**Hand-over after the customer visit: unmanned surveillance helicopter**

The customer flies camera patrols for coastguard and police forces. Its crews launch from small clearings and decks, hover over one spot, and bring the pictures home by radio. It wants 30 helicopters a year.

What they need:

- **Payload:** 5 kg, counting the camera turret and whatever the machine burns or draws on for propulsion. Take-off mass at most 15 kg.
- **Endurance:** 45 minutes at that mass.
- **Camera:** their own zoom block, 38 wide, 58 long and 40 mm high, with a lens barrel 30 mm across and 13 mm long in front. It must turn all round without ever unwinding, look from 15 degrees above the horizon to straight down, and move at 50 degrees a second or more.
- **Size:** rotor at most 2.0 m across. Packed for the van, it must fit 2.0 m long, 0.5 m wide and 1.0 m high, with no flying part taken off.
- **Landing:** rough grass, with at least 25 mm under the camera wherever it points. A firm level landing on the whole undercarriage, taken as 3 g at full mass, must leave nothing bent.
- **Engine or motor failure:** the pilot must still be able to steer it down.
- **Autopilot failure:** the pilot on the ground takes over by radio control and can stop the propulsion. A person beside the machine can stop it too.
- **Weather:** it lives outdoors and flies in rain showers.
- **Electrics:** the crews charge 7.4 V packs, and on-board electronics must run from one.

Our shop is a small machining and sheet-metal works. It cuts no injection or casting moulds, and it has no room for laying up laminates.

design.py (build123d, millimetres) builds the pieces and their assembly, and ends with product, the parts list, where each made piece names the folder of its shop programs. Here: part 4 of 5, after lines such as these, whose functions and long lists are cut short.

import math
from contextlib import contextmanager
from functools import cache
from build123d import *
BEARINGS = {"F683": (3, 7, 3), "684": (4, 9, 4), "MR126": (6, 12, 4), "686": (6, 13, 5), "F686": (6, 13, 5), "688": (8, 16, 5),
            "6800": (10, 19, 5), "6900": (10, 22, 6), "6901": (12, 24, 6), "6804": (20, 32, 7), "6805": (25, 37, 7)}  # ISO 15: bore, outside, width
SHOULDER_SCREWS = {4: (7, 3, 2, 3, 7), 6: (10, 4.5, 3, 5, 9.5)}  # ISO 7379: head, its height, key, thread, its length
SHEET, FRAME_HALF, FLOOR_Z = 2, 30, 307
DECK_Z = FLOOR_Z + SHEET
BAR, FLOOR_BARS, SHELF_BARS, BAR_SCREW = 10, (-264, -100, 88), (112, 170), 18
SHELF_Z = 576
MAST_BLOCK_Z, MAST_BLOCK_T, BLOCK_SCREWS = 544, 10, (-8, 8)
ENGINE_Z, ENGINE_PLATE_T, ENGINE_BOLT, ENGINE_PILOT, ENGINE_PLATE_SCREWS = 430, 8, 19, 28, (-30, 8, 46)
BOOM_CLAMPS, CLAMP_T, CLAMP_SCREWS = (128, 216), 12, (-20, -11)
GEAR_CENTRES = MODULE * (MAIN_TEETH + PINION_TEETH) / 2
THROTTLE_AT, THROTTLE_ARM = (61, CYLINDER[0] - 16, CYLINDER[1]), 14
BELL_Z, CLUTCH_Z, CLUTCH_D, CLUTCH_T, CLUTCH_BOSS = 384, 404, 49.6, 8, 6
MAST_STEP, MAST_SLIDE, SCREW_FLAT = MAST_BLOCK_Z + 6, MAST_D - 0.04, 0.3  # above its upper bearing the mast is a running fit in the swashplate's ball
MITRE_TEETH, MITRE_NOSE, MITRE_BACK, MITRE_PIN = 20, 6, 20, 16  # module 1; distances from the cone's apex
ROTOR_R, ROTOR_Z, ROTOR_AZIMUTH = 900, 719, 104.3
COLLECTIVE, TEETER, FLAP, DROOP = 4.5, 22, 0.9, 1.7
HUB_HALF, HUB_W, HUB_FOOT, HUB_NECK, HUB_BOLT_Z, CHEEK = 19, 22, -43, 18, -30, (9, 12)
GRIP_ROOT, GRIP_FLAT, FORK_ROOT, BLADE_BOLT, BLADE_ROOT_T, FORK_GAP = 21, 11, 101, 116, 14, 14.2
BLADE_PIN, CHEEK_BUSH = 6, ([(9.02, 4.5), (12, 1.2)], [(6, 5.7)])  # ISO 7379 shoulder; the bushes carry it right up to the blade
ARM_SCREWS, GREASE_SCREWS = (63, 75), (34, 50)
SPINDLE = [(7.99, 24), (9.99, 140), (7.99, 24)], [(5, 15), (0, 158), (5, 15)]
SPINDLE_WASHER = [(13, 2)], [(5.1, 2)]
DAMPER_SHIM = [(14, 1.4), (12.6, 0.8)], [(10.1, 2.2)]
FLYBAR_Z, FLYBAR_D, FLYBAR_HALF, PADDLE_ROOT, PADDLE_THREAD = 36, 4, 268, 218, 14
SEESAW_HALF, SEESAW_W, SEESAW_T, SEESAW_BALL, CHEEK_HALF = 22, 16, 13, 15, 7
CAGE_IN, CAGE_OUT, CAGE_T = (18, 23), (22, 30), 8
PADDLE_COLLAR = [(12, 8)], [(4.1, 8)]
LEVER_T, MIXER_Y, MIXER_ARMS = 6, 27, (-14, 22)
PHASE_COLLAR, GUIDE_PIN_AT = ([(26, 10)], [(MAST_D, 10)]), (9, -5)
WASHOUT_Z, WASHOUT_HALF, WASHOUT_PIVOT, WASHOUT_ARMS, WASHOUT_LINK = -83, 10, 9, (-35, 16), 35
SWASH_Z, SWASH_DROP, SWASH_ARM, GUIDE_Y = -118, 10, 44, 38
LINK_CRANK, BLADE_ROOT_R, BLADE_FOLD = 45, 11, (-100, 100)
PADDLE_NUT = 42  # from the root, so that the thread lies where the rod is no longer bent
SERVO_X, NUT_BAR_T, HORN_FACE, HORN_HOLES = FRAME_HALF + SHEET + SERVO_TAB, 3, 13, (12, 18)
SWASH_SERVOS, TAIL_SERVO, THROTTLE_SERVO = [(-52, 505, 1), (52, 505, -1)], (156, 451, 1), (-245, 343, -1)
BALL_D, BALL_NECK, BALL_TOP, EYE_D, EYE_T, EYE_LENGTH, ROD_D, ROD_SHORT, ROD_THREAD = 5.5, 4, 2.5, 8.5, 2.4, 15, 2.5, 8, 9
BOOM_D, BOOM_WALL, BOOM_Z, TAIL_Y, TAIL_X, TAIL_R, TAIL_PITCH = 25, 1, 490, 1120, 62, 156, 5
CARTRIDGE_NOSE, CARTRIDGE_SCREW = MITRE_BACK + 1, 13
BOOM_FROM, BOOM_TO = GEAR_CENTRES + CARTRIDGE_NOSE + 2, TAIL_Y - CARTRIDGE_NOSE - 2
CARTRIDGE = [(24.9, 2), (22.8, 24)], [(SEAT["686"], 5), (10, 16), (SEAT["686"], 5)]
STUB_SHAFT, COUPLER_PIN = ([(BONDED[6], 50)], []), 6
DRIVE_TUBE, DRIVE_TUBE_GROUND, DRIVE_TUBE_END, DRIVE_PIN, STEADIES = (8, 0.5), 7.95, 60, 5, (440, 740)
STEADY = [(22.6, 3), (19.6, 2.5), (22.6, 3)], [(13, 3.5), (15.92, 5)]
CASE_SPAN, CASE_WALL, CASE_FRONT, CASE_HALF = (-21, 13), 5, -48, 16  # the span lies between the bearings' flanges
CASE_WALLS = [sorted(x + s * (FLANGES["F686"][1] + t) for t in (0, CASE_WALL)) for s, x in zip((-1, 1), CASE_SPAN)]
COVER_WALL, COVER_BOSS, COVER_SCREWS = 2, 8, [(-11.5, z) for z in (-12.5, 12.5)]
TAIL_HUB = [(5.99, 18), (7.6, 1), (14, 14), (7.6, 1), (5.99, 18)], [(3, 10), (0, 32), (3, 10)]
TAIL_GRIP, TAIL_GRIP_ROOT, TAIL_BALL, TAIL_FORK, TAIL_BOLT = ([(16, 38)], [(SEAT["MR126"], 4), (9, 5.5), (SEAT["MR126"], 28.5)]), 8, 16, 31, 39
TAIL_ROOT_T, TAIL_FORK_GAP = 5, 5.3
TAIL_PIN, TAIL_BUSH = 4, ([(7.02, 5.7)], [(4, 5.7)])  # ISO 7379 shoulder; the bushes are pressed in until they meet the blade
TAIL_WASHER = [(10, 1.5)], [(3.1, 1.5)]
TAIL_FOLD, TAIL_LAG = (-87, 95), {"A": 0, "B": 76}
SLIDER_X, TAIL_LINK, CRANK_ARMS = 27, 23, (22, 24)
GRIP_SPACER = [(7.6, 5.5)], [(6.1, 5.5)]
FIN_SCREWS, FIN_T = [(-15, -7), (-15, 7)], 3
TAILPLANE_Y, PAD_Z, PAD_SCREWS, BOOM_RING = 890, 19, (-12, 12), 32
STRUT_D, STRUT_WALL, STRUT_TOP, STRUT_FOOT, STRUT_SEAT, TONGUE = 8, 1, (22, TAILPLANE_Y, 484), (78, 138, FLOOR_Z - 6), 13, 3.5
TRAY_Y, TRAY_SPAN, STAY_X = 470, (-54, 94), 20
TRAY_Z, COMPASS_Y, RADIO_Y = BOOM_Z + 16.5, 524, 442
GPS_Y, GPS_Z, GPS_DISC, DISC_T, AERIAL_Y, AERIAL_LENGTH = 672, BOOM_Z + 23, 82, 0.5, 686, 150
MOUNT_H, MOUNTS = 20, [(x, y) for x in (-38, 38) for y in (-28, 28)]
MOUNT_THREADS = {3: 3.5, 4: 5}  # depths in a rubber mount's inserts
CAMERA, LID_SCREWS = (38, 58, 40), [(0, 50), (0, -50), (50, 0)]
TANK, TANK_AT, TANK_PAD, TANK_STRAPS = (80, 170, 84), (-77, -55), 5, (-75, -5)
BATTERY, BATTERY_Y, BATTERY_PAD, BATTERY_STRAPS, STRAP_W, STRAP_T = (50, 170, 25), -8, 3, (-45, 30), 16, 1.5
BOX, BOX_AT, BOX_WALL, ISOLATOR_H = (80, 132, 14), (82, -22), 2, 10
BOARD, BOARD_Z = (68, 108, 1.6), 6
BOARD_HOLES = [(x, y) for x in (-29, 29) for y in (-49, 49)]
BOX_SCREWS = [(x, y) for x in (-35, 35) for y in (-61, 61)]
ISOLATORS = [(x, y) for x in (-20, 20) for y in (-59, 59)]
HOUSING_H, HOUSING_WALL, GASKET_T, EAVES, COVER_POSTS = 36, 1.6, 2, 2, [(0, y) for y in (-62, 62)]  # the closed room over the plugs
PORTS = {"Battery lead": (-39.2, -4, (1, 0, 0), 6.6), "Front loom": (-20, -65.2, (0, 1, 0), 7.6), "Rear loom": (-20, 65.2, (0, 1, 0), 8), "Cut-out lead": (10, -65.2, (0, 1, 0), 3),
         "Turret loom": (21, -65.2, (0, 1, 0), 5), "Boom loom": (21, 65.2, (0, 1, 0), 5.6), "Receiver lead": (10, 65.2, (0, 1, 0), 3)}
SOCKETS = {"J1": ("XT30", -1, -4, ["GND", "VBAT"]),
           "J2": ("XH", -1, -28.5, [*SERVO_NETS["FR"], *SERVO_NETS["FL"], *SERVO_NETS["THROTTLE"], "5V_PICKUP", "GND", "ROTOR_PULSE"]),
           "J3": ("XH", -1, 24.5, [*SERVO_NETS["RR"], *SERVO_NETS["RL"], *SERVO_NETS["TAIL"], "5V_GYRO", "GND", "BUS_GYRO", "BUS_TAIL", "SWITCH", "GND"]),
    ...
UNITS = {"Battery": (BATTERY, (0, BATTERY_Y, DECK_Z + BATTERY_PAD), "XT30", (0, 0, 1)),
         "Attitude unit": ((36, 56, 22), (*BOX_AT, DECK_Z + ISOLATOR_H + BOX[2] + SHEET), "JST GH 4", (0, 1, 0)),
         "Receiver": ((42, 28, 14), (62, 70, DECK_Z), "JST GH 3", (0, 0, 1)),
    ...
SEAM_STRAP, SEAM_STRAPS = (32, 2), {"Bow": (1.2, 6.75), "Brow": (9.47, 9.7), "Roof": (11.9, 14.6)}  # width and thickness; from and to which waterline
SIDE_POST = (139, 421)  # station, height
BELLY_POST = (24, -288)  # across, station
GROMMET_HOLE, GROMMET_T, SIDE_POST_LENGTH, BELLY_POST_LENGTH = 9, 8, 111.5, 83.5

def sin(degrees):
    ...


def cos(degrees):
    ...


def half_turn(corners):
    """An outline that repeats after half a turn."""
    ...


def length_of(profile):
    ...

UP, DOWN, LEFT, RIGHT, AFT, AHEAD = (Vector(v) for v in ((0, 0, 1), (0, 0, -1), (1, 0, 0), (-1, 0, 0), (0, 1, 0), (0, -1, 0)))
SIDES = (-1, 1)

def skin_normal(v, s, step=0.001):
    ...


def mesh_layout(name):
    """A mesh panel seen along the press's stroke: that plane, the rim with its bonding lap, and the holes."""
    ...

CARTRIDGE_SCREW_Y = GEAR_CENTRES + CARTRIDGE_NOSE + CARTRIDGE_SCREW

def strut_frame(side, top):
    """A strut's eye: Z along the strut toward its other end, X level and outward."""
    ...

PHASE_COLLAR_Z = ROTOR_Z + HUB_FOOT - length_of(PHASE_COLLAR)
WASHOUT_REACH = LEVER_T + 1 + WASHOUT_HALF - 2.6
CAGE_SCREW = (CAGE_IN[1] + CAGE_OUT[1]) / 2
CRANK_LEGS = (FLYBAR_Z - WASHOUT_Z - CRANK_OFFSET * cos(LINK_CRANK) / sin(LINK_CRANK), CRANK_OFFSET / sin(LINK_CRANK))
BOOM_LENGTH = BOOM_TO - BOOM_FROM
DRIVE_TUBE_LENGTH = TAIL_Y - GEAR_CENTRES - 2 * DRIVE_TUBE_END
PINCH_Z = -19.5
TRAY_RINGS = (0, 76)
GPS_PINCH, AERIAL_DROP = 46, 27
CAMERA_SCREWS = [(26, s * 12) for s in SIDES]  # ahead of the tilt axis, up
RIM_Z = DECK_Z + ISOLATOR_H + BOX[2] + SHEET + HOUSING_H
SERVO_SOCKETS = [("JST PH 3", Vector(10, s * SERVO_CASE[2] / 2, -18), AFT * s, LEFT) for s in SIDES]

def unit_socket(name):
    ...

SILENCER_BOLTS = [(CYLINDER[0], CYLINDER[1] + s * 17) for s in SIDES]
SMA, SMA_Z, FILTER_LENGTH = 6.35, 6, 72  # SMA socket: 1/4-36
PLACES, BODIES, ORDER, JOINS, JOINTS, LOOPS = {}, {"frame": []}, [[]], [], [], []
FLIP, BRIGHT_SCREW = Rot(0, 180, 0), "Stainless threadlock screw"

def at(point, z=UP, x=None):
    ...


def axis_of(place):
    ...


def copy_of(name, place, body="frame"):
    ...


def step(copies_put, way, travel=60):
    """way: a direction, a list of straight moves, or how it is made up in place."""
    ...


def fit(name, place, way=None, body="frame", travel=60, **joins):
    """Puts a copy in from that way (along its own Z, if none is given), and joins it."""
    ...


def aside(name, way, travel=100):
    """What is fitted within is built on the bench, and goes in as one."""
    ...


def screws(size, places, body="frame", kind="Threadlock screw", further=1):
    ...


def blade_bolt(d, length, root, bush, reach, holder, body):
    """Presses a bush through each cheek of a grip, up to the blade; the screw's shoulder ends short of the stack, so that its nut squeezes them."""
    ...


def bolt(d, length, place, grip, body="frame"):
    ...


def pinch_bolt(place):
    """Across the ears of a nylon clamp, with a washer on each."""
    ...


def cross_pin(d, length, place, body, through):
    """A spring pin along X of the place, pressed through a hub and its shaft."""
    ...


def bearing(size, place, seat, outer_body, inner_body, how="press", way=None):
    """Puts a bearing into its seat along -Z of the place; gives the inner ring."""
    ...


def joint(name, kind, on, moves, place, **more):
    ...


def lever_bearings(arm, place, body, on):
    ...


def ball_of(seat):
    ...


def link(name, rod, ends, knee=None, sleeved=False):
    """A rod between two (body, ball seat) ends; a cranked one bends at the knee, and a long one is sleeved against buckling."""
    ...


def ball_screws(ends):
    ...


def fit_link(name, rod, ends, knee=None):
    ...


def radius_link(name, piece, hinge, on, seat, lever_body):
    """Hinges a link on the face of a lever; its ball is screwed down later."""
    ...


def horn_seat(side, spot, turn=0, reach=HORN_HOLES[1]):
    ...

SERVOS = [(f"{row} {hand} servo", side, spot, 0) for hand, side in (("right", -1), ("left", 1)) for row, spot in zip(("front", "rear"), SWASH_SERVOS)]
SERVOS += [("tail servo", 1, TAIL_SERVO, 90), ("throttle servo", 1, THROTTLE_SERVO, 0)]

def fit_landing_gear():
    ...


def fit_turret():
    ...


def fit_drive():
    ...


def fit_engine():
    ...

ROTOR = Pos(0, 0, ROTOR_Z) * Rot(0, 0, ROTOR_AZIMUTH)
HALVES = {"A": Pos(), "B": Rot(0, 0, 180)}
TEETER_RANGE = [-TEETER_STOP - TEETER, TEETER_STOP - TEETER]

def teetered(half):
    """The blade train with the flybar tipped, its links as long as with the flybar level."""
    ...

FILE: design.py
def fit_swashplate():
    centre, star = ROTOR * Pos(0, 0, SWASH_Z), Pos(0, 0, ROTOR_Z + SWASH_Z - SWASH_DROP)
    with aside("swashplate", UP, 140):
        outer = fit("Swash outer ring", star * Rot(0, 0, 45), body="swash outer")
        ring = bearing("6805", star * Pos(0, 0, -3), outer, "swash outer", "swash inner", "glue")
        inner = fit("Swash inner ring", centre * Pos(0, 0, -13), body="swash inner", glue=ring)
        step([copy_of("Swash ball seat", centre, "swash inner"), copy_of("Swash ball", centre, "swash ball")], UP)
        JOINS.append(["Swash ball seat-1", inner, "glue"])
        fit("Pin 3x30", star * at((0, 19, 0), AFT), body="swash outer", press=outer)
    guide = at((0, GUIDE_Y + 3, MAST_BLOCK_Z + MAST_BLOCK_T / 2), AHEAD, LEFT)
    fit("Swash guide", guide, AFT, travel=20)
    screws("M3x8", [guide * Pos(s * 4, 0, 0) * FLIP for s in SIDES])
    joint("collective", "slide", "rotor", "swash ball", centre, range=[-7.5, 7.5], holds_by=["Servo-1", "Servo output-1"])  # all four servos hold it, under power
    joint("cyclic", "ball", "swash ball", "swash inner", centre, range=[-10, 10])
    joint("swash bearing", "hinge", "swash inner", "swash outer", star)
    LOOPS.append({"between": ["frame", "swash outer"], "at": star.position + AFT * (GUIDE_Y + 1.5), "axis": AFT, "type": "slot", "along": UP})
    for name, side, spot, _ in SERVOS[:4]:
        outward = Vector(side, -spot[2]).normalized()
        fit_link(name + " link", "Servo rod", [(name, horn_seat(side, spot)), ("swash outer", star * at(outward * SWASH_ARM, outward))])
    seats = [("swash inner", centre * half * at((21, 0, 0), LEFT)) for half in HALVES.values()]
    with aside("washout", UP, 140):
        fit("Washout base", ROTOR * Pos(0, 0, WASHOUT_Z), body="washout")
        joint("washout", "slide", "rotor", "washout", ROTOR * Pos(0, 0, WASHOUT_Z))
        for (letter, half), (ring, seat) in zip(HALVES.items(), seats):
            body, place = f"washout arm {letter}", ROTOR * half * at((WASHOUT_PIVOT, WASHOUT_HALF + 1 + LEVER_T, WASHOUT_Z), AHEAD, LEFT)
            fit("Pivot spacer", place * Pos(0, 0, LEVER_T), -axis_of(place), "washout")
            joint(body, "hinge", "washout", body, place * Pos(0, 0, LEVER_T / 2))
            with aside(body, DOWN):
                lever_bearings(fit("Washout arm", place, body=body), place, body, "washout")
                radius_link(f"radius link {letter}", "Radius link", place * Pos(WASHOUT_ARMS[1], 0, WASHOUT_REACH), body, seat, ring)
            screws("M3x14", [place * FLIP], "washout")
    ball_screws(seats)
    with aside("phasing collar", UP):
        place = ROTOR * HALVES["B"] * Pos(0, 0, PHASE_COLLAR_Z - ROTOR_Z)
        collar = fit("Phasing collar", place, body="rotor")
        for x, y in half_turn([GUIDE_PIN_AT]):
            fit("Pin 2.5x50", ROTOR * Pos(x, y, HUB_FOOT - 50), DOWN, "rotor", press=collar)
    screws("M4x10", [place * at((MAST_SLIDE / 2 - SCREW_FLAT + 10, 0, 5), LEFT)], "rotor", BRIGHT_SCREW)


def fit_rotor_head():
    spindle, seesaw = ROTOR * Rot(0, -FLAP, 0), ROTOR * Pos(0, 0, FLYBAR_Z) * Rot(TEETER, 0, 0)
    trains = {letter: teetered(half) for letter, half in HALVES.items()}
    with aside("rotor head", UP):
        hub = fit("Rotor hub", ROTOR, body="rotor")
        with aside("seesaw", UP):
            block = fit("Seesaw", seesaw, body="seesaw")
            fit("Flybar sleeve", seesaw * at((0, 4 - SEESAW_HALF, 0), AFT), body="flybar")
            for half in HALVES.values():
                bearing("684", seesaw * half * at((0, SEESAW_HALF - 4, 0), AFT), block, "seesaw", "flybar")
        joint("flybar teeter", "hinge", "rotor", "seesaw", seesaw * at((0, 0, 0), LEFT), range=TEETER_RANGE, holds_by="load")  # free at rest; in flight the air on the paddles sets it
        joint("flybar pitch", "hinge", "seesaw", "flybar", seesaw * at((0, 0, 0), AFT))
        shaft = fit("Spindle", spindle * at((-length_of(SPINDLE) / 2, 0, 0), LEFT), body="rotor", travel=120)
        for letter, half in HALVES.items():
            (grip, mixer, seats), body, arm = trains[letter], f"grip {letter}", f"mixing arm {letter}"
            fit("Pivot spacer", seesaw * half * at((SEESAW_W / 2, 0, 0), LEFT), body="seesaw")
            bearing("F683", seesaw * half * at((CHEEK[0], 0, 0), LEFT), hub, "rotor", "seesaw")
            screws("M3x8", [seesaw * half * at((CHEEK[1], 0, 0), LEFT)], "seesaw")
            span = grip * at((0, 0, 0), LEFT, AFT)
            fit("Damper", span * Pos(0, 0, HUB_HALF - 1.5), body="rotor", travel=90)
            fit("Damper shim", span * Pos(0, 0, GRIP_ROOT - length_of(DAMPER_SHIM)), body="rotor", travel=90)
            end = length_of(SPINDLE) / 2
            with aside(body, axis_of(span)):
                holder = fit("Blade grip", span * Pos(0, 0, GRIP_ROOT), body=body)
                for size, place in (("6800", Pos(0, 0, GRIP_ROOT + 5) * FLIP), ("688", Pos(0, 0, end - 10))):
                    bearing(size, span * place, holder, body, "rotor")
                screws("M3x5", [grip * at((x, -GRIP_FLAT, 0), AHEAD) for x in GREASE_SCREWS], body, BRIGHT_SCREW)  # they shut the grease holes, clear of the spindle
            step([copy_of("Thrust race", span * Pos(0, 0, end - 5), body), copy_of("Thrust bearing", span * Pos(0, 0, end - 3.5), "rotor")], axis_of(span))
            fit("Spindle washer", span * Pos(0, 0, end), body="rotor")
            screws("M5x12", [span * Pos(0, 0, end + length_of(SPINDLE_WASHER))], "rotor")
            fit("Pitch arm", grip, Plane(grip).y_dir, body)
            screws("M3x8", [grip * at((x, GRIP_FLAT + 4, 0), AFT) for x in ARM_SCREWS], body, BRIGHT_SCREW)
            joint(f"blade pitch {letter}", "hinge", "rotor", body, span * Pos(0, 0, 50))
            joint(arm, "hinge", body, arm, mixer * Pos(0, 0, LEVER_T / 2))
            fit("Pivot spacer", mixer * Pos(0, 0, -1), body=body)
            ends = list(zip(("seesaw", arm), seats[1]))
            with aside(arm, axis_of(mixer)):
                lever_bearings(fit("Mixing arm", mixer, body=arm), mixer, arm, body)
                with aside(f"seesaw link {letter}", -axis_of(mixer)):
                    link(f"seesaw link {letter}", "Seesaw rod", ends)
                ball_screws(ends[1:])
            screws("M3x14", [mixer * Pos(0, 0, LEVER_T)], body)
            ball_screws(ends[:1])
        for half in HALVES.values():
            fit("Flybar spacer", seesaw * half * at((0, SEESAW_HALF, 0), AFT), body="flybar")
        fit("Flybar cage", seesaw, body="flybar")
        bar = fit("Flybar", seesaw * at((0, -FLYBAR_HALF, 0), AFT, UP), body="flybar", travel=FLYBAR_HALF + 40)
        screws("M3x3", [seesaw * Pos(0, s * CAGE_SCREW, FLYBAR_D / 2 - SCREW_FLAT + 3) for s in SIDES], "flybar", "Set screw")
        for letter, half in HALVES.items():
            fit("Flybar stiffener", seesaw * half * at((0, CAGE_OUT[1], 0), AFT), body="flybar", travel=FLYBAR_HALF, glue=bar)
            collar = seesaw * half * at((0, PADDLE_ROOT - length_of(PADDLE_COLLAR), 0), AFT, UP)
            fit("Paddle collar", collar, body="flybar")
            screws("M3x3", [collar * at((FLYBAR_D / 2 + 3, 0, 4), LEFT)], "flybar", "Set screw")
            with aside(f"paddle {letter}", axis_of(collar)):
                paddle = seesaw * half * Pos(0, PADDLE_ROOT, 0) * Rot(0, 0, 90)
                fit("Paddle", paddle, body="flybar", glue=bar)  # the nut takes the pull, epoxy keeps the angle
                fit("Nut M4", paddle * at((PADDLE_NUT, 0, 0), LEFT, AFT), -axis_of(paddle), "flybar")
    bolt(4, 25, ROTOR * at((HUB_NECK / 2, 0, HUB_BOLT_Z), LEFT), HUB_NECK, "rotor")
    for letter, half in HALVES.items():
        low = ROTOR * half * at((WASHOUT_PIVOT + WASHOUT_ARMS[0], WASHOUT_HALF + 1 + LEVER_T, WASHOUT_Z), AFT)
        ends = [(f"washout arm {letter}", low), ("flybar", seesaw * half * at((-CAGE_OUT[0], 0, 0), RIGHT))]
        fit_link(f"flybar link {letter}", "Cranked rod", ends, ball_of(low) + UP * CRANK_LEGS[0])
        fit_link(f"pitch link {letter}", "Pitch rod", list(zip(("swash inner", f"mixing arm {letter}"), trains[letter][2][0])))


def fit_main_blades():
    for letter, half in HALVES.items():
        root, body, grip = teetered(half)[0] * Pos(BLADE_BOLT, 0, 0), f"blade {letter}", f"grip {letter}"
        leaf = fit("Main blade", root, Plane(root).x_dir, body)
        bush = blade_bolt(BLADE_PIN, 25, root, ("Cheek bush", CHEEK_BUSH), BLADE_ROOT_T / 2, BODIES[grip][0], grip)
        joint(f"blade lag {letter}", "hinge", grip, body, root, range=list(BLADE_FOLD), holds_by=[bush, leaf])


def fit_cartridge(name, apex):
    with aside(name, -axis_of(apex)):
        end = CARTRIDGE_NOSE + length_of(CARTRIDGE)
        body = fit("Cartridge", apex * Pos(0, 0, CARTRIDGE_NOSE))
        rings = [bearing("686", apex * place, body, "frame", "tail drive") for place in (Pos(0, 0, CARTRIDGE_NOSE + 5) * FLIP, Pos(0, 0, end - 5))]
        stub = fit("Stub shaft", apex * Pos(0, 0, MITRE_NOSE + 1), body="tail drive", glue=rings)
        cross_pin(2, 14, apex * Pos(0, 0, end + COUPLER_PIN), "tail drive", [stub, fit("Coupler", apex * Pos(0, 0, end), body="tail drive")])
        fit("Mitre spacer", apex * Pos(0, 0, MITRE_BACK), -axis_of(apex), "tail drive")
        cross_pin(2, 14, apex * Pos(0, 0, MITRE_PIN), "tail drive", [stub, fit("Mitre gear", apex, -axis_of(apex), "tail drive")])


def fit_tail_rotor():
    apex, hub = Pos(0, TAIL_Y, BOOM_Z), at((TAIL_X, TAIL_Y, BOOM_Z), RIGHT, UP)
    along = apex * at((0, 0, 0), LEFT, AFT)
    right, (right_in, left_in) = CASE_WALLS[0][0], CASE_SPAN
    case = fit("Tail case", apex)
    rings = [bearing("F686", place, case, "frame", "tail rotor", "glue", [axis_of(place) * 8, AFT * 40])
             for place in (along * Pos(0, 0, right_in - 5), along * Pos(0, 0, left_in + 5) * FLIP)]
    mitre = apex * at((0, 0, 0), RIGHT, AFT)
    _, gear, _ = (fit(name, place, AFT, "tail rotor")
                  for name, place in (("Mitre spacer", along * Pos(0, 0, right_in)), ("Mitre gear", mitre), ("Tail sleeve", along * Pos(0, 0, -MITRE_NOSE))))
    shaft = fit("Tail shaft", along * Pos(0, 0, right), body="tail rotor", glue=rings)
    cross_pin(2, 14, mitre * Pos(0, 0, MITRE_PIN), "tail rotor", [shaft, gear])
    fit("Tail cover", apex, AFT)
    screws("2.9x13", [along * Pos(y, z, CASE_WALLS[1][1]) for y, z in COVER_SCREWS], kind="Tapping screw")
    joint("tail rotor", "hinge", "frame", "tail rotor", apex * at((0, 0, 0), RIGHT))
    joint("tail pitch", "slide", "tail rotor", "tail slider", along * Pos(0, 0, SLIDER_X), range=[-4.1, 4.1], holds_by=["Servo-5", "Servo output-5"])  # held under power, with no brake
    joint("slider bearing", "hinge", "tail slider", "slider ring", along * Pos(0, 0, SLIDER_X))
    seats = [(f"tail grip {letter}", hub * half * at((TAIL_BALL, 8, 0), AFT)) for letter, half in HALVES.items()]
    with aside("tail slider", LEFT):
        ring = fit("Slider ring", along * Pos(0, 0, SLIDER_X - 2.5), body="slider ring")
        fit("Pin 2.5x14", apex * Pos(SLIDER_X, 0, -8.5) * FLIP, body="slider ring", press=ring)
        inner = bearing("688", along * Pos(0, 0, SLIDER_X - 2.5), ring, "slider ring", "tail slider", "glue")
        sleeve = fit("Slider sleeve", along * Pos(0, 0, SLIDER_X - 3.5), RIGHT, "tail slider", press=inner)
        fit("Slider spacer", along * Pos(0, 0, SLIDER_X + 2.5), body="tail slider")
        fit("Pitch plate", hub * Pos(0, 0, TAIL_LINK - 2.5), LEFT, "tail slider", press=sleeve)
        for (letter, half), (body, seat) in zip(HALVES.items(), seats):
            radius_link(f"tail link {letter}", "Tail link", hub * half * at((TAIL_BALL - 2.6, 12, TAIL_LINK), LEFT), "tail slider", seat, body)
    with aside("tail hub", LEFT):
        centre = fit("Tail hub", hub * at((-length_of(TAIL_HUB) / 2, 0, 0), LEFT, AFT), body="tail rotor")
        width, tip = BEARINGS["MR126"][2], TAIL_HUB[0][0][1]
        for letter, half in HALVES.items():
            body, grip = f"tail grip {letter}", hub * half * Rot(TAIL_PITCH, 0, 0)
            span = grip * at((TAIL_GRIP_ROOT, 0, 0), LEFT, AFT)
            with aside(body, axis_of(span)):
                holder = fit("Tail grip", span, body=body)
                bearing("MR126", span * Pos(0, 0, width) * FLIP, holder, body, "tail rotor")
                fit("Grip spacer", span * Pos(0, 0, width), body="tail rotor")
                bearing("MR126", span * Pos(0, 0, width + length_of(GRIP_SPACER)), holder, body, "tail rotor")
            step([copy_of("Tail thrust race", span * Pos(0, 0, tip - 4.5), body), copy_of("Tail thrust bearing", span * Pos(0, 0, tip - 3.2), "tail rotor")], axis_of(span))
            fit("Tail washer", span * Pos(0, 0, tip), body="tail rotor")
            screws("M3x8", [span * Pos(0, 0, tip + length_of(TAIL_WASHER))], "tail rotor")
            root, lag = grip * Pos(TAIL_BOLT, 0, 0), TAIL_LAG[letter]
            leaf = fit("Tail blade", root * Rot(0, 0, -lag), axis_of(span), f"tail blade {letter}")
            bush = blade_bolt(TAIL_PIN, 16, root, ("Tail bush", TAIL_BUSH), TAIL_ROOT_T / 2, holder, body)
            joint(f"tail blade pitch {letter}", "hinge", "tail rotor", body, span * Pos(0, 0, 8))
            joint(f"tail blade lag {letter}", "hinge", body, f"tail blade {letter}", root, range=[end + lag for end in TAIL_FOLD], holds_by=[bush, leaf])
    cross_pin(2, 14, along * Pos(0, 0, TAIL_X), "tail rotor", [shaft, centre])
    ball_screws(seats)
    crank = apex * Pos(SLIDER_X, -CRANK_ARMS[0], -CASE_HALF - 1 - LEVER_T)
    fit("Pivot spacer", crank * Pos(0, 0, LEVER_T), DOWN)
    with aside("bellcrank", DOWN):
        lever_bearings(fit("Bellcrank", crank, body="bellcrank"), crank, "bellcrank", "frame")
    screws("M3x14", [crank * FLIP])
    joint("bellcrank", "hinge", "frame", "bellcrank", crank * Pos(0, 0, LEVER_T / 2))
    LOOPS.append({"between": ["bellcrank", "slider ring"], "at": (crank * Pos(0, CRANK_ARMS[0], LEVER_T / 2)).position, "axis": UP, "type": "slot", "along": AFT})
    fit("Fin", along * Pos(0, 0, right - FIN_T), RIGHT)
    screws("M3x8", [along * Pos(y, z, right - FIN_T) * FLIP for y, z in FIN_SCREWS], kind="Nylon patch screw")  # thread lock would craze the fin
    return crank * Pos(-CRANK_ARMS[1], 0, 0) * FLIP


def fit_tail():
    with aside("tail", AFT, 200):
        boom = fit("Boom", at((0, BOOM_FROM, BOOM_Z), AFT, UP), clamp=["Boom clamp-1", "Boom clamp-2"])
        with aside("tail drive tube", AFT, BOOM_LENGTH):
            start = at((0, GEAR_CENTRES + DRIVE_TUBE_END, BOOM_Z), AFT, LEFT)
            shaft = fit("Drive tube", start, body="tail drive")
            for k, y in enumerate(STEADIES):
                with aside(f"steady {k + 1}", AFT, BOOM_LENGTH):
                    place = at((0, y, BOOM_Z), AFT)
                    steady = fit("Shaft steady", place)
                    JOINS.append([bearing("688", place * Pos(0, 0, 3.5), steady, "frame", "tail drive"), shaft, "glue"])
                    fit("Steady ring", place * Pos(0, 0, length_of(STEADY) / 2), press=[steady, boom])
            for z, turn in ((DRIVE_PIN, 90), (DRIVE_TUBE_LENGTH - DRIVE_PIN, 0)):
                cross_pin(2, 14, start * Pos(0, 0, z) * Rot(0, 0, turn), "tail drive", shaft)
        for name, y, pinches in (("Boom tray", TRAY_Y, TRAY_RINGS), ("Aerial mount", GPS_Y, [GPS_PINCH]), ("Tailplane clamp", TAILPLANE_Y, [0])):
            fit(name, Pos(0, y, BOOM_Z), AFT, travel=BOOM_TO - y + 70, clamp=boom)
            for offset in pinches:
                pinch_bolt(at((4.5, y + offset, BOOM_Z + PINCH_Z), LEFT, AFT))
        fit_cartridge("front cartridge", at((0, GEAR_CENTRES, BOOM_Z), AFT, LEFT))
        fit_cartridge("rear cartridge", at((0, TAIL_Y, BOOM_Z), AHEAD, UP))
        with aside("tail gearbox", AFT):
            crank_seat = fit_tail_rotor()
        screws("M3x8", [at((0, BOOM_TO - CARTRIDGE_SCREW + 2, BOOM_Z + s * CASE_HALF), UP * s) for s in SIDES])
    screws("M3x5", [at((s * BOOM_D / 2, CARTRIDGE_SCREW_Y, BOOM_Z), LEFT * s) for s in SIDES], further=FRAME_HALF)
    screws("M3x14", [at((7, y, BOOM_Z + 20), LEFT) for y in BOOM_CLAMPS])
    joint("tail drive", "hinge", "frame", "tail drive", at((0, STEADIES[0], BOOM_Z), AFT))
    for hand, s in (("right", -1), ("left", 1)):
        foot, top = (strut_frame(s, end).location for end in (False, True))
        with aside(f"{hand} strut", LEFT * s, 30):
            strut = fit("Strut", foot * Pos(0, 0, STRUT_SEAT + 0.5))
            fit(f"Stay {hand}", Pos(0, TRAY_Y, BOOM_Z), axis_of(foot), travel=500, glue=strut)
            for eye in (foot, top):
                fit("Strut end", eye * Pos(0, 0, -5), -axis_of(eye), glue=strut)
        screws("M3x8", [foot * at((TONGUE / 2, 0, 0), LEFT)])
        screws("2.9x9.5", [top * at((TONGUE / 2, 0, 0), LEFT), at((s * (STAY_X + TONGUE), TRAY_Y, BOOM_Z), LEFT * s)], kind="Tapping screw")
    fit("Tailplane", Pos(0, TAILPLANE_Y, BOOM_Z + PAD_Z))
    screws("2.9x9.5", [Pos(x, TAILPLANE_Y, BOOM_Z + PAD_Z + FIN_T) for x in PAD_SCREWS], kind="Tapping screw")
    ends = [("tail servo", horn_seat(1, TAIL_SERVO, 90, HORN_HOLES[0])), ("bellcrank", crank_seat)]
    link("tail pushrod", "Tail pushrod", ends, sleeved=True)
    ball_screws(ends)


def fit_unit(name, way=UP, **joins):
    """Under an electronic unit, "glue" is double-sided foam tape"""
    fit(name, Pos(UNITS[name][1]), way, **joins)

def fit_equipment():
    (x, y), case = TANK_AT, Pos(*BOX_AT, DECK_Z + ISOLATOR_H)
    fit("Tank pad", Pos(x, y + 20, DECK_Z), RIGHT, glue="Floor-1")
    fit("Fuel tank", Pos(x, y, DECK_Z + TANK_PAD + TANK[2] / 2), RIGHT, travel=120)
    fit("Battery pad", Pos(0, BATTERY_Y, DECK_Z), [UP * 14, AFT * 220], glue="Floor-1")
    fit_unit("Battery", [UP * 14, AFT * 220])
    for name, load, middle, stations in (("Tank strap", "Fuel tank-1", x, TANK_STRAPS), ("Battery strap", "Battery-1", 0, BATTERY_STRAPS)):
        for station in stations:
            fit(name, at((middle, station, DECK_Z), AHEAD, LEFT), "tied", tie=[load, "Floor-1"])  # closed by hook and loop
    with aside("avionics", LEFT):
        fit("Avionics case", case)
        step([copy_of("Isolator", case * Pos(x, y, -ISOLATOR_H)) for x, y in ISOLATORS], DOWN)
        screws("M3x5", [case * Pos(x, y, BOX_WALL) for x, y in ISOLATORS])
        fit("Control board", case * Pos(0, 0, BOARD_Z))
        screws("M2.5x5", [case * Pos(x, y, BOARD_Z + BOARD[2]) for x, y in BOARD_HOLES])
        lid = fit("Avionics lid", case * Pos(0, 0, BOX[2]))
        screws("M3x8", [case * Pos(x, y, BOX[2] + SHEET) for x, y in BOX_SCREWS])
        fit_unit("Attitude unit", glue=lid)
        fit("Plug housing", case * Pos(0, 0, BOX[2] + SHEET), glue=lid)
    screws("M3x5", [Pos(BOX_AT[0] + x, BOX_AT[1] + y, FLOOR_Z) * FLIP for x, y in ISOLATORS])
    for name in ("Receiver", "Ignition cut-out"):
        fit_unit(name, [UP * 8, LEFT * 100], glue="Floor-1")
    shelf = fit("Shelf", Pos(0, SHELF_BARS[0], SHELF_Z), AFT)
    screws("M3x8", [Pos(s * BAR_SCREW, y, SHELF_Z + SHEET) for y in SHELF_BARS for s in SIDES])
    fit_unit("Yaw gyro", glue=shelf)
    for name in ("Compass", "Radio"):
        fit_unit(name, glue="Boom tray-1")
    fit("Aerial filter", at((0, RADIO_Y - UNITS["Radio"][0][1] / 2 + 4, TRAY_Z + SMA_Z), AHEAD), travel=10)
    fit_unit("Satellite receiver", glue=fit("Ground plane", Pos(0, GPS_Y, GPS_Z), glue="Aerial mount-1"))
    fit("Aerial", Pos(0, AERIAL_Y, BOOM_Z - AERIAL_DROP), DOWN, glue="Aerial mount-1")
    rim = Pos(*BOX_AT, RIM_Z)
    with aside("avionics cover", [UP * 6, LEFT * 100]):
        fit("Cover gasket", rim, DOWN, glue=fit("Avionics cover", rim))
    screws("2.9x9.5", [rim * Pos(x, y, GASKET_T + SHEET) for x, y in COVER_POSTS], kind="Tapping screw")


def fit_canopy():
    eyes = {s: [at((s * (FRAME_HALF + SHEET + SIDE_POST_LENGTH + GROMMET_T / 2), *SIDE_POST), LEFT * s),
                at((s * BELLY_POST[0], BELLY_POST[1], FLOOR_Z - BELLY_POST_LENGTH - GROMMET_T / 2), DOWN)] for s in SIDES}
    with aside("canopy", AHEAD, 620):
        halves = []
        for hand, s in (("right", -1), ("left", 1)):
            halves.append(fit(f"Canopy {hand}", Pos(), LEFT * s, glue=halves[:]))
            for panel in ("side", "rear"):
                plane = mesh_layout(panel)[0]
                origin, across, normal = (Vector(-s * v.X, v.Y, v.Z) for v in (plane.origin, plane.x_dir, plane.z_dir))
                fit(f"{panel.title()} mesh {hand}", at(origin, normal, across * -s), -normal, travel=30, glue=halves[-1])
            for eye in eyes[s]:
                fit("Grommet", eye)
        for name, ends in SEAM_STRAPS.items():
            fit(f"{name} strap", Pos(), -sum((skin_normal(v, 0) for v in ends), Vector()), travel=30, glue=halves)
        plane = mesh_layout("nose")[0]
        fit("Nose mesh", plane.location, -plane.z_dir, travel=30, glue=halves)
    screws("M3x14", [eye * Pos(0, 0, GROMMET_T / 2) for s in SIDES for eye in eyes[s]])


def fit_all():
    for stage in (fit_landing_gear, fit_turret, fit_drive, fit_engine, fit_swashplate, fit_rotor_head, fit_tail, fit_equipment, fit_canopy, fit_main_blades):
        stage()


def copies(name, piece):
    return [place * piece for place in PLACES[name]]


# ================================================================ parts lists
ALLOY, STRONG_ALLOY, SHEET_ALLOY = "aluminium 6061-T6", "aluminium 7075-T6", "aluminium 5052-H32"
STAINLESS, TEMPERED_STEEL, NYLON, ACETAL = "stainless steel 304", "alloy steel 42CrMo4", "PA12", "acetal (POM)"
GREY, WHITE, BLACK, BLACK_PLASTIC = "#b6bdcb paint", "#f1efe6 plastic", "#1b1b1e anodised", "black plastic"
BRIGHT, STEEL, RUBBER = "aluminium", "stainless steel", "black rubber"
MADE = {
    "Canopy right": ("ASA", GREY),
    "Canopy left": ("ASA", GREY),
    "Side mesh right": (SHEET_ALLOY, BRIGHT),
    "Side mesh left": (SHEET_ALLOY, BRIGHT),
    "Rear mesh right": (SHEET_ALLOY, BRIGHT),
    "Rear mesh left": (SHEET_ALLOY, BRIGHT),
    "Nose mesh": (SHEET_ALLOY, BRIGHT),
    "Yoke arm right": (SHEET_ALLOY, BRIGHT),
    "Yoke arm left": (SHEET_ALLOY, BRIGHT),
    "Avionics lid": (SHEET_ALLOY, BRIGHT),
    "Mast brace": (SHEET_ALLOY, BLACK),
    "Tail pipe": (STAINLESS, STEEL),
    "Skid": (STAINLESS, STEEL),
    "Leg": (STAINLESS, STEEL),
    "Drive tube": (STAINLESS, STEEL),
    "Cranked rod": (STAINLESS, STEEL),
    "Flybar": ("stainless spring steel 301", STEEL),
    "Servo rod": (STAINLESS, STEEL),
    "Pitch rod": (STAINLESS, STEEL),
    "Seesaw rod": (STAINLESS, STEEL),
    "Throttle rod": (STAINLESS, STEEL),
    "Tail pushrod": (STAINLESS, STEEL),
    "Floor": (ALLOY, BLACK),
    "Side frame": (ALLOY, BLACK),
    "Shelf": (ALLOY, BLACK),
    "Payload tray": (ALLOY, BLACK),
    "Tray spacer": (ALLOY, BLACK),
    "Rail": (ALLOY, BLACK),
    "Boom": (ALLOY, BLACK),
    "Strut": (ALLOY, BLACK),
    "Strut end": (ALLOY, BLACK),
    "Strut foot": (ALLOY, BLACK),
    "Boom clamp": (ALLOY, BLACK),
    "Tail case": (ALLOY, BLACK),
    "Swash outer ring": (ALLOY, BLACK),
    "Lens hood": (ALLOY, BLACK),
    "Mast block": (ALLOY, BLACK),
    "Bellcrank": (ALLOY, BLACK),
    "Slider ring": (ALLOY, BLACK),
    "Pitch plate": (ALLOY, BLACK),
    "Side post": (ALLOY, BLACK),
    "Belly post": (ALLOY, BLACK),
    "Frame bar": (ALLOY, BRIGHT),
    "Lower deck": (ALLOY, BRIGHT),
    "Upper deck": (ALLOY, BRIGHT),
    "Clutch block": (ALLOY, BRIGHT),
    "Engine plate": (ALLOY, BRIGHT),
    "Engine bridge": (ALLOY, BRIGHT),
    "Gear hub": (ALLOY, BRIGHT),
    "Mast collar": (ALLOY, BRIGHT),
    "Phasing collar": (ALLOY, BRIGHT),
    "Paddle collar": (ALLOY, BRIGHT),
    "Cartridge": (ALLOY, BRIGHT),
    "Turret plate": (ALLOY, BRIGHT),
    "Pan housing": (ALLOY, BRIGHT),
    "Pan spindle": (ALLOY, BRIGHT),
    "Trunnion": (ALLOY, BRIGHT),
    "Avionics case": (ALLOY, BRIGHT),
    "Swash inner ring": (ALLOY, BRIGHT),
    "Clutch bell": (ALLOY, BRIGHT),
    "Cross beam": (STRONG_ALLOY, BLACK),
    "Rotor hub": (STRONG_ALLOY, BLACK),
    "Blade grip": (STRONG_ALLOY, BLACK),
    "Pitch arm": (STRONG_ALLOY, BLACK),
    "Seesaw": (STRONG_ALLOY, BLACK),
    "Flybar cage": (STRONG_ALLOY, BLACK),
    "Washout arm": (STRONG_ALLOY, BLACK),
    "Tail grip": (STRONG_ALLOY, BLACK),
    "Mixing arm": (STRONG_ALLOY, BRIGHT),
    "Mast": (TEMPERED_STEEL, "steel"),
    "Layshaft": (TEMPERED_STEEL, "steel"),
    "Clutch shaft": (TEMPERED_STEEL, "steel"),
    "Take-off shaft": (TEMPERED_STEEL, "steel"),
    "Spindle": (TEMPERED_STEEL, "steel"),
    "Stub shaft": (TEMPERED_STEEL, "steel"),
    "Tail shaft": (TEMPERED_STEEL, "steel"),
    "Pinion": (TEMPERED_STEEL, "nickel"),
    "Clutch": (TEMPERED_STEEL, "nickel"),
    "Tail hub": (TEMPERED_STEEL, "nickel"),
    "Spindle washer": (TEMPERED_STEEL, "nickel"),
    "Tail washer": (TEMPERED_STEEL, "nickel"),
    "Cheek bush": (TEMPERED_STEEL, "nickel"),
    "Tail bush": (TEMPERED_STEEL, "nickel"),
    "Freewheel sleeve": ("bearing steel 100Cr6", "steel"),
    "Freewheel washer": ("brass C360", "brass"),
    "Pulley spacer": ("brass C360", "brass"),
    "Damper shim": ("brass C360", "brass"),
    "Flybar spacer": ("brass C360", "brass"),
    "Flybar sleeve": ("brass C360", "brass"),
    "Pivot spacer": ("brass C360", "brass"),
    "Mitre spacer": ("brass C360", "brass"),
    "Tail sleeve": ("brass C360", "brass"),
    "Grip spacer": ("brass C360", "brass"),
    "Link bush": ("brass C360", "brass"),
    "Slider sleeve": ("brass C360", "brass"),
    "Slider spacer": ("brass C360", "brass"),
    "Main gear": (ACETAL, WHITE),
    "Tail gear": (ACETAL, WHITE),
    "Washout base": (ACETAL, BLACK_PLASTIC),
    "Swash guide": (ACETAL, BLACK_PLASTIC),
    "Coupler": (ACETAL, BLACK_PLASTIC),
    "Shaft steady": (ACETAL, BLACK_PLASTIC),
    "Clutch liner": ("phenolic laminate", "brown plastic"),
    "Tail blade": ("phenolic laminate", "#1c1c1e paint"),
    "Fin": ("ASA", WHITE),
    "Tailplane": ("ASA", WHITE),
    "Rail clamp": (NYLON, BLACK_PLASTIC),
    "Tailplane clamp": (NYLON, BLACK_PLASTIC),
    "Boom tray": (NYLON, BLACK_PLASTIC),
    "Aerial mount": (NYLON, BLACK_PLASTIC),
    "Stay right": (NYLON, BLACK_PLASTIC),
    "Stay left": (NYLON, BLACK_PLASTIC),
    "Flybar stiffener": (NYLON, BLACK_PLASTIC),
    "Paddle": (NYLON, BLACK_PLASTIC),
    "Gear cap": (NYLON, BLACK_PLASTIC),
    "Tail cover": (NYLON, BLACK_PLASTIC),
    "Plug housing": (NYLON, BLACK_PLASTIC),
    "Avionics cover": (NYLON, BLACK_PLASTIC),
    "Bow strap": (NYLON, WHITE),
    "Brow strap": (NYLON, WHITE),
    "Roof strap": (NYLON, WHITE),
    "Turret base": (NYLON, GREY),
    "Turret front": (NYLON, GREY),
    "Turret rear": (NYLON, GREY),
    "Camera ball": (NYLON, GREY),
    "Ball lid": (NYLON, GREY),
    "Ground plane": ("copper", "copper"),
    "Battery pad": ("foam", "black rubber"),
    "Tank pad": ("foam", "black rubber"),
    "Cover gasket": ("foam", "black rubber"),
    "Control board": ("FR4", "green plastic"),
    "Pipe hanger": (STAINLESS, STEEL),
    "Leg plug": (ALLOY, BLACK),
    "Nut bar": (ALLOY, BLACK),
    "Cross post": (ALLOY, BLACK),
    "Pushrod sleeve": (ALLOY, BLACK),
}


def tapped(d, start, run, male=False):
    return {"male": male, "d": d, "pitch": PITCHES[d], "from": start, "to": Vector(start) + run}


def bought(name, finish, grams, threads=None, material=None):
    return {key: value for key, value in {"bought": name, "finish": finish, "grams": grams, "threads": threads, "material": material}.items() if value}


PITCHES = {2: 0.4, 2.5: 0.45, 3: 0.5, 4: 0.7, 5: 0.8, 6: 0.75, SMA: 0.71, 8: 1.25}
ENGINE = "two-stroke petrol engine 26 cm3, 1.77 kW at 12,500 rpm, 1.57 N m, with magneto, fan, carburettor, air filter and recoil starter"
SERVO = "serial-bus servo 40 x 20 with potentiometer, 7.4 V (6 to 8.4) 1.2 N m, 60 degrees in 0.1 s, stall 2.3 A"
PAN_DRIVE = "endless serial-bus servo 40 x 20 with multi-turn encoder and 20-tooth GT2 pulley, 7.4 V (6 to 8.4) 0.4 N m, stall 0.7 A"
TILT_DRIVE = "serial-bus servo 23 x 12 with potentiometer, 7.4 V (6 to 8.4) 0.4 N m, stall 0.7 A"
BALL_LINK = "rod end M2.5 with a necked ball, bore 2"
BOUGHT = {
    "Engine": bought(ENGINE, "dark grey paint", 1400, [tapped(5, (a * ENGINE_BOLT, b * ENGINE_BOLT, 0), UP * 11) for a in SIDES for b in SIDES]
                     + [tapped(5, (-36, y, z), LEFT * 12) for y, z in SILENCER_BOLTS], "aluminium A380"),
    "Engine cowl": bought(ENGINE, BLACK_PLASTIC, 250),
    "Crankshaft": bought(ENGINE, STEEL, 72, [tapped(8, (0, 0, CLUTCH_Z - ENGINE_Z), UP * CLUTCH_T, male=True)]),
    "Throttle lever": bought(ENGINE, STEEL, 5, [tapped(2, (THROTTLE_ARM, 0, 4), DOWN * 3.7)]),
    "Air filter": bought(ENGINE, "#8f1a20 plastic", 35),
    "Silencer": bought("canister silencer for a 26 cm3 engine, with a slit outlet for 14 mm pipe", "black paint", 190, material=ALLOY),
    "Main blade": bought("moulded carbon-fibre rotor blade 800 mm, of a pair matched in mass and balance, nose-weighted, root 14 with a 6 mm steel bush", "#d5d7dd paint", 260),
    **{f"Shoulder screw {d}x{length}": bought(f"shoulder screw ISO 7379, {d} x {length}, class 12.9", "blackened steel", grams,
                                              [tapped(SHOULDER_SCREWS[d][3], (0, 0, -length), DOWN * SHOULDER_SCREWS[d][4], male=True)], TEMPERED_STEEL)
       for d, length, grams in ((BLADE_PIN, 25, 9.5), (TAIL_PIN, 16, 2.8))},
    "Fuel tank": bought("petrol tank 1 L with weighted pickup, vent valve and self-sealing fill couplings", "#e6e2cf plastic", 105, material="HDPE"),
    "Tank strap": bought("hook-and-loop strap 16 x 380", BLACK_PLASTIC, 5, material="fabric"),
    "Battery strap": bought("hook-and-loop strap 16 x 200", BLACK_PLASTIC, 3, material="fabric"),
    "Clutch pulley": bought("timing pulley HTD 20-5M-15, bore 10", BRIGHT, 34),
    "Layshaft pulley": bought("timing pulley HTD 39-5M-15, bore 10", BRIGHT, 82),
    "Drive belt": bought("toothed belt HTD 375-5M-15", RUBBER, 22, material="rubber CR"),
    "Freewheel": bought("drawn-cup one-way roller clutch with needle bearings HFL1626, 20.5 N m", STEEL, 22),
    "Mitre gear": bought("steel mitre gear with hardened teeth, module 1, 20 teeth, bore 6, pin hole 2", STEEL, 18),
    "Thrust race": bought("thrust ball bearing F8-16M", STEEL, 1.5),
    "Thrust bearing": bought("thrust ball bearing F8-16M", STEEL, 2.5),
    "Tail thrust race": bought("thrust ball bearing F6-12M", STEEL, 0.7),
    "Tail thrust bearing": bought("thrust ball bearing F6-12M", STEEL, 1.3),
    "Swash ball": bought("spherical plain bearing GE 12 C", STEEL, 8),
    "Swash ball seat": bought("spherical plain bearing GE 12 C", STEEL, 8),
    "Link eye": bought(BALL_LINK, BLACK_PLASTIC, 0.4, [tapped(ROD_D, (EYE_LENGTH, 0, 0), RIGHT * 8.5)], "PA6"),
    "Link ball": bought(BALL_LINK, STEEL, 0.6),
    "Radius link": bought("hinged ball link, 35 mm", BLACK_PLASTIC, 1, material="PA6"),
    "Radius link ball": bought("hinged ball link, 35 mm", STEEL, 0.6),
    "Tail link": bought("hinged ball link, 23 mm", BLACK_PLASTIC, 0.7, material="PA6"),
    "Tail link ball": bought("hinged ball link, 23 mm", STEEL, 0.6),
    "Servo": bought(SERVO, BLACK_PLASTIC, 55),
    "Servo output": bought(SERVO, STEEL, 3, [tapped(3, (0, 0, HORN_FACE - 1), DOWN * 6)]),
    "Servo horn": bought("aluminium horn for a 25-tooth spline", BRIGHT, 2, [tapped(2, (x, 0, HORN_FACE), DOWN * 4) for x in HORN_HOLES]),
    "Pan servo": bought(PAN_DRIVE, BLACK_PLASTIC, 52),
    "Pan servo pulley": bought(PAN_DRIVE, BRIGHT, 6),
    "Pan pulley": bought("timing pulley GT2, 60 teeth, bore 20", BRIGHT, 28, [tapped(4, (s * 15, 0, 4), RIGHT * s * 5) for s in SIDES]),
    "Pan belt": bought("toothed belt GT2, 160 x 6", RUBBER, 2, material="rubber CR"),
    "Tilt servo": bought(TILT_DRIVE, BLACK_PLASTIC, 19),
    "Tilt servo output": bought(TILT_DRIVE, STEEL, 2),
    "Slip ring": bought("capsule slip ring, 12.5 mm, 8 ways, 2 A", BLACK_PLASTIC, 8),
    "Slip ring rotor": bought("capsule slip ring, 12.5 mm, 8 ways, 2 A", BLACK_PLASTIC, 2),
    "Camera": bought("10x zoom block camera with rate gyros, 5 V 2.5 W", "dark grey paint", 140,
                     [tapped(2.5, (CAMERA[0] / 2, -y, z), RIGHT * 5) for y, z in CAMERA_SCREWS]),
    "Lens window": bought("coated glass window 40 x 2", "clear", 6, material="glass"),
    "Battery": bought("lithium polymer battery 7.4 V 7.5 Ah, 25 A, with protection and thermistor", "#27324a plastic", 390),
    "Attitude unit": bought("attitude and heading unit (IMU), 5 V 0.5 W", "#d9622b plastic", 55),
    "Receiver": bought("serial-bus radio control receiver, 5 V 0.3 W", BLACK_PLASTIC, 15),
    "Ignition cut-out": bought("opto-isolated magneto kill switch, potted, 600 V, earths the magneto unless held off, 5 V 0.1 W", BLACK_PLASTIC, 12),
    "Yaw gyro": bought("heading-hold yaw gyro, serial bus in and out, 5 V 0.2 W", BLACK_PLASTIC, 27),
    "Compass": bought("three-axis compass in its case, 5 V 0.2 W", BLACK_PLASTIC, 70),
    "Radio": bought("data and video radio, 5 V 3 W", "#a8957a paint", 55, [tapped(SMA, (0, -UNITS["Radio"][0][1] / 2, SMA_Z), AFT * 5)]),
    "Satellite receiver": bought("satellite receiver with patch aerial, 5 V 0.3 W", BLACK_PLASTIC, 30),
    "Aerial": bought("whip aerial with its coaxial lead", RUBBER, 14),
    "Turret mount": bought("anti-vibration mount 15 x 20, M4", RUBBER, 8, [tapped(4, (0, 0, 0), UP * MOUNT_THREADS[4]), tapped(4, (0, 0, MOUNT_H), DOWN * MOUNT_THREADS[4])]),
    "Isolator": bought("anti-vibration mount 10 x 10, M3", RUBBER, 3, [tapped(3, (0, 0, 0), UP * MOUNT_THREADS[3]), tapped(3, (0, 0, ISOLATOR_H), DOWN * MOUNT_THREADS[3])]),
    "Hose grommet": bought("grommet, bore 6, for a 9 mm hole", RUBBER, 0.5, material="rubber NBR"),
    "Aerial filter": bought("coaxial band-pass filter, SMA", "brass", 22, [tapped(SMA, (0, 0, 0), UP * 4, male=True)]),
    "Main switch": bought("toggle switch 28 V 5 A, bush M6 x 0.75", BLACK_PLASTIC, 4, [tapped(6, (0, 0, 0), UP * 8, male=True)]),
    "Stop switch": bought("sealed toggle switch 250 V 2 A, bush M6 x 0.75", BLACK_PLASTIC, 4, [tapped(6, (0, 0, 0), UP * 8, male=True)]),
    "Grommet": bought("canopy grommet for a 9 mm hole", RUBBER, 1, material="rubber NBR"),
    "Switch nut": {"bought": "ISO4035 M6x0.75"},
    "Damper": {"bought": "ORING 10x3", "material": "rubber NBR 90 Shore A"},  # hard, to carry the rotor's torque and lift with the spindle clear of the hub
    "Steady ring": {"bought": "ORING 19.3x2"},
    "Pickup magnet": {"bought": "MAGNET 3x3"},
    "Rotor pickup": bought("Hall pickup, the rotor's speed encoder, 5 V", BLACK_PLASTIC, 3),
    "Spring pin 2x14": bought("slotted spring pin ISO 8752, 2 x 14", STEEL, 0.2),
    "Spring pin 3x18": bought("slotted spring pin ISO 8752, 3 x 18", STEEL, 0.6),
    "Spring pin 3.5x22": bought("slotted spring pin ISO 8752, 3.5 x 22", STEEL, 1),
    "Spring pin 4x20": bought("slotted spring pin ISO 8752, 4 x 20", STEEL, 1.2),
    "Spring pin 4x28": bought("slotted spring pin ISO 8752, 4 x 28", STEEL, 1.7),
    "Bearing MR126 inner": bought("ball bearing MR126ZZ, 6 x 12 x 4", STEEL, 0.6),
    "Bearing MR126 outer": bought("ball bearing MR126ZZ, 6 x 12 x 4", STEEL, 1.1),
    "Bearing F683 inner": bought("flanged ball bearing F683ZZ, 3 x 7 x 3", STEEL, 0.2),
    "Bearing F683 outer": bought("flanged ball bearing F683ZZ, 3 x 7 x 3", STEEL, 0.3),
    "Bearing F686 inner": bought("flanged ball bearing F686ZZ, 6 x 13 x 5", STEEL, 1),
    "Bearing F686 outer": bought("flanged ball bearing F686ZZ, 6 x 13 x 5", STEEL, 2),
    "Lock washer": bought("wedge-locking washer pair M5", STEEL, 0.5),
    "Drive grommet": bought("grommet, bore 6.5, for a 9 mm hole", RUBBER, 0.5, material="rubber NBR"),
}
# Set screws and studs go in with thread lock too; the silencer's pinch screw is too hot for that, and has a jam nut.
STANDARDS = {"Screw": "ISO4762", "Threadlock screw": "ISO4762", "Nylon patch screw": "ISO4762", "Set screw": "ISO4026", "Tapping screw": "TAPPING",
             "Stud": "ROD", "Nut": "ISO4032", "Locknut": "ISO10511", "Pin": "ISO2338", "Washer": "ISO7089"}


def entry(name):
    kind, _, size = name.rpartition(" ")
    if name in MADE:
        material, finish = MADE[name]
        return {"folder": name.lower().replace(" ", "_").replace("-", "_"), "material": material, "finish": finish}
    if kind == BRIGHT_SCREW:
        return {"bought": f"ISO4762 {size}", "finish": STEEL}
    return BOUGHT.get(name) or {"bought": kind.upper() if name.startswith("Bearing") else f"{STANDARDS[kind]} {size}"}


# ================================================================ wiring
# VIN   7.4 V, 8 A steady, 16 A with every servo stalled: battery, through the 15 A fuse and the board's high-side switch, which the main switch turns on (rear loom).
#       It feeds the servos directly, each with its own driver and position sensor: the six flight servos through 3 A fuses (front and rear looms),
#       pan and tilt through 1 A fuses and on a bus of their own (turret loom). The yaw gyro stands between the flight bus and the tail servo.
# +5V   0.5 A: first board converter; processors, and through a fuse each the receiver, yaw gyro, attitude unit, rotor pickup and ignition cut-out.
# +5V_AUX 1.2 A: second board converter, behind a fuse; through a fuse each the camera, radio, compass and satellite receiver.
# +3V3  0.2 A: on the board only.
# The engine has its own magneto. Either the opto-isolated cut-out or the hand stop switch earths it (magneto lead); its pulses never reach the board.
COLOURS = {"V": "red", "5V": "orange", "VBAT": "red", "GND": "black", "VIDEO": "yellow"}  # by the first word of the net


def plug_end(copy, spec):
    name, _, count = copy.rpartition("-")
    place, (plug, mouth, out, row) = Plane(PLACES[name][int(count) - 1]), spec
    point, *ways = (place.from_local_coords(p) for p in (mouth, mouth + out, mouth + row))
    return {"on": copy, "by": plug, "at": point, "out": ways[0] - point, "row": ways[1] - point, "keyed": "like plugs carry the same bus, or reach their own unit only"}


def unit_end(name):
    return plug_end(name + "-1", unit_socket(name))


def servo_end(name):
    """A swashplate servo takes its plug from above, the others from below."""
    copy = f"Servo-{[servo[0] for servo in SERVOS].index(name + ' servo') + 1}"
    return (min if name in ("tail", "throttle") else max)((plug_end(copy, spec) for spec in SERVO_SOCKETS), key=lambda end: end["at"].Z)


def wire_end(copy, by, point, out, **more):
    return {"on": copy, "by": by, "at": point, "out": out, **more}


def tie(copy, point, along):
    return {"tie": copy, "at": point, "along": along}


def frame_tie(y, z, along, radius=3, side=1):
    """On the outside of a frame."""
    return tie(f"Side frame-{SIDES.index(side) + 1}", (side * (FRAME_HALF + SHEET + radius), y, z), along)


def boom_tie(y, angle, radius):
    """angle: round the boom, from its left side upward."""
    return tie("Boom-1", ((BOOM_D / 2 + radius) * cos(angle), y, BOOM_Z + (BOOM_D / 2 + radius) * sin(angle)), AFT)


def loom(name, source, nets, branches, holds, runs, after="Aerial-1"):
    """The source's pins go to the branches in turn; a branch is its end, its count of pins, its wire and its supply current."""
    targets, wires = [(f"{key}.{pin + 1}", size, amps) for key, (_, pins, size, amps) in branches.items() for pin in range(pins)], []
    for (pin, net), (target, size, amps) in zip(nets, targets):
        colour = COLOURS.get(net.split("_")[0], "blue" if net.endswith(("RX", "SDA")) else "white")
        wires.append([net, f"source.{pin}", target, f"{size} {colour}", amps if colour in ("red", "orange", "black") else 0.01])
    return {"name": name, "after": after, "ends": {"source": source, **{key: branch[0] for key, branch in branches.items()}}, "holds": holds, "runs": runs, "wires": wires}


def board_loom(name, ref, branches, holds, runs):
    """Where it leaves the plug housing, it is bedded in silicone sealant."""
    if name in PORTS:
        x, y, way, width = PORTS[name]
        holds = {"port": {"by": "glue", "on": "Plug housing-1", "at": (BOX_AT[0] + x, BOX_AT[1] + y, RIM_Z - width / 2), "along": way}, **holds}
    return loom(name, {"board": "Control board-1", "ref": ref}, enumerate(SOCKETS[ref][3], 1), branches, holds, runs)


def braid(*via):
    return {"via": via, "cover": "braid"}


def twisted(*via):
    return {"via": via, "cover": "twisted"}
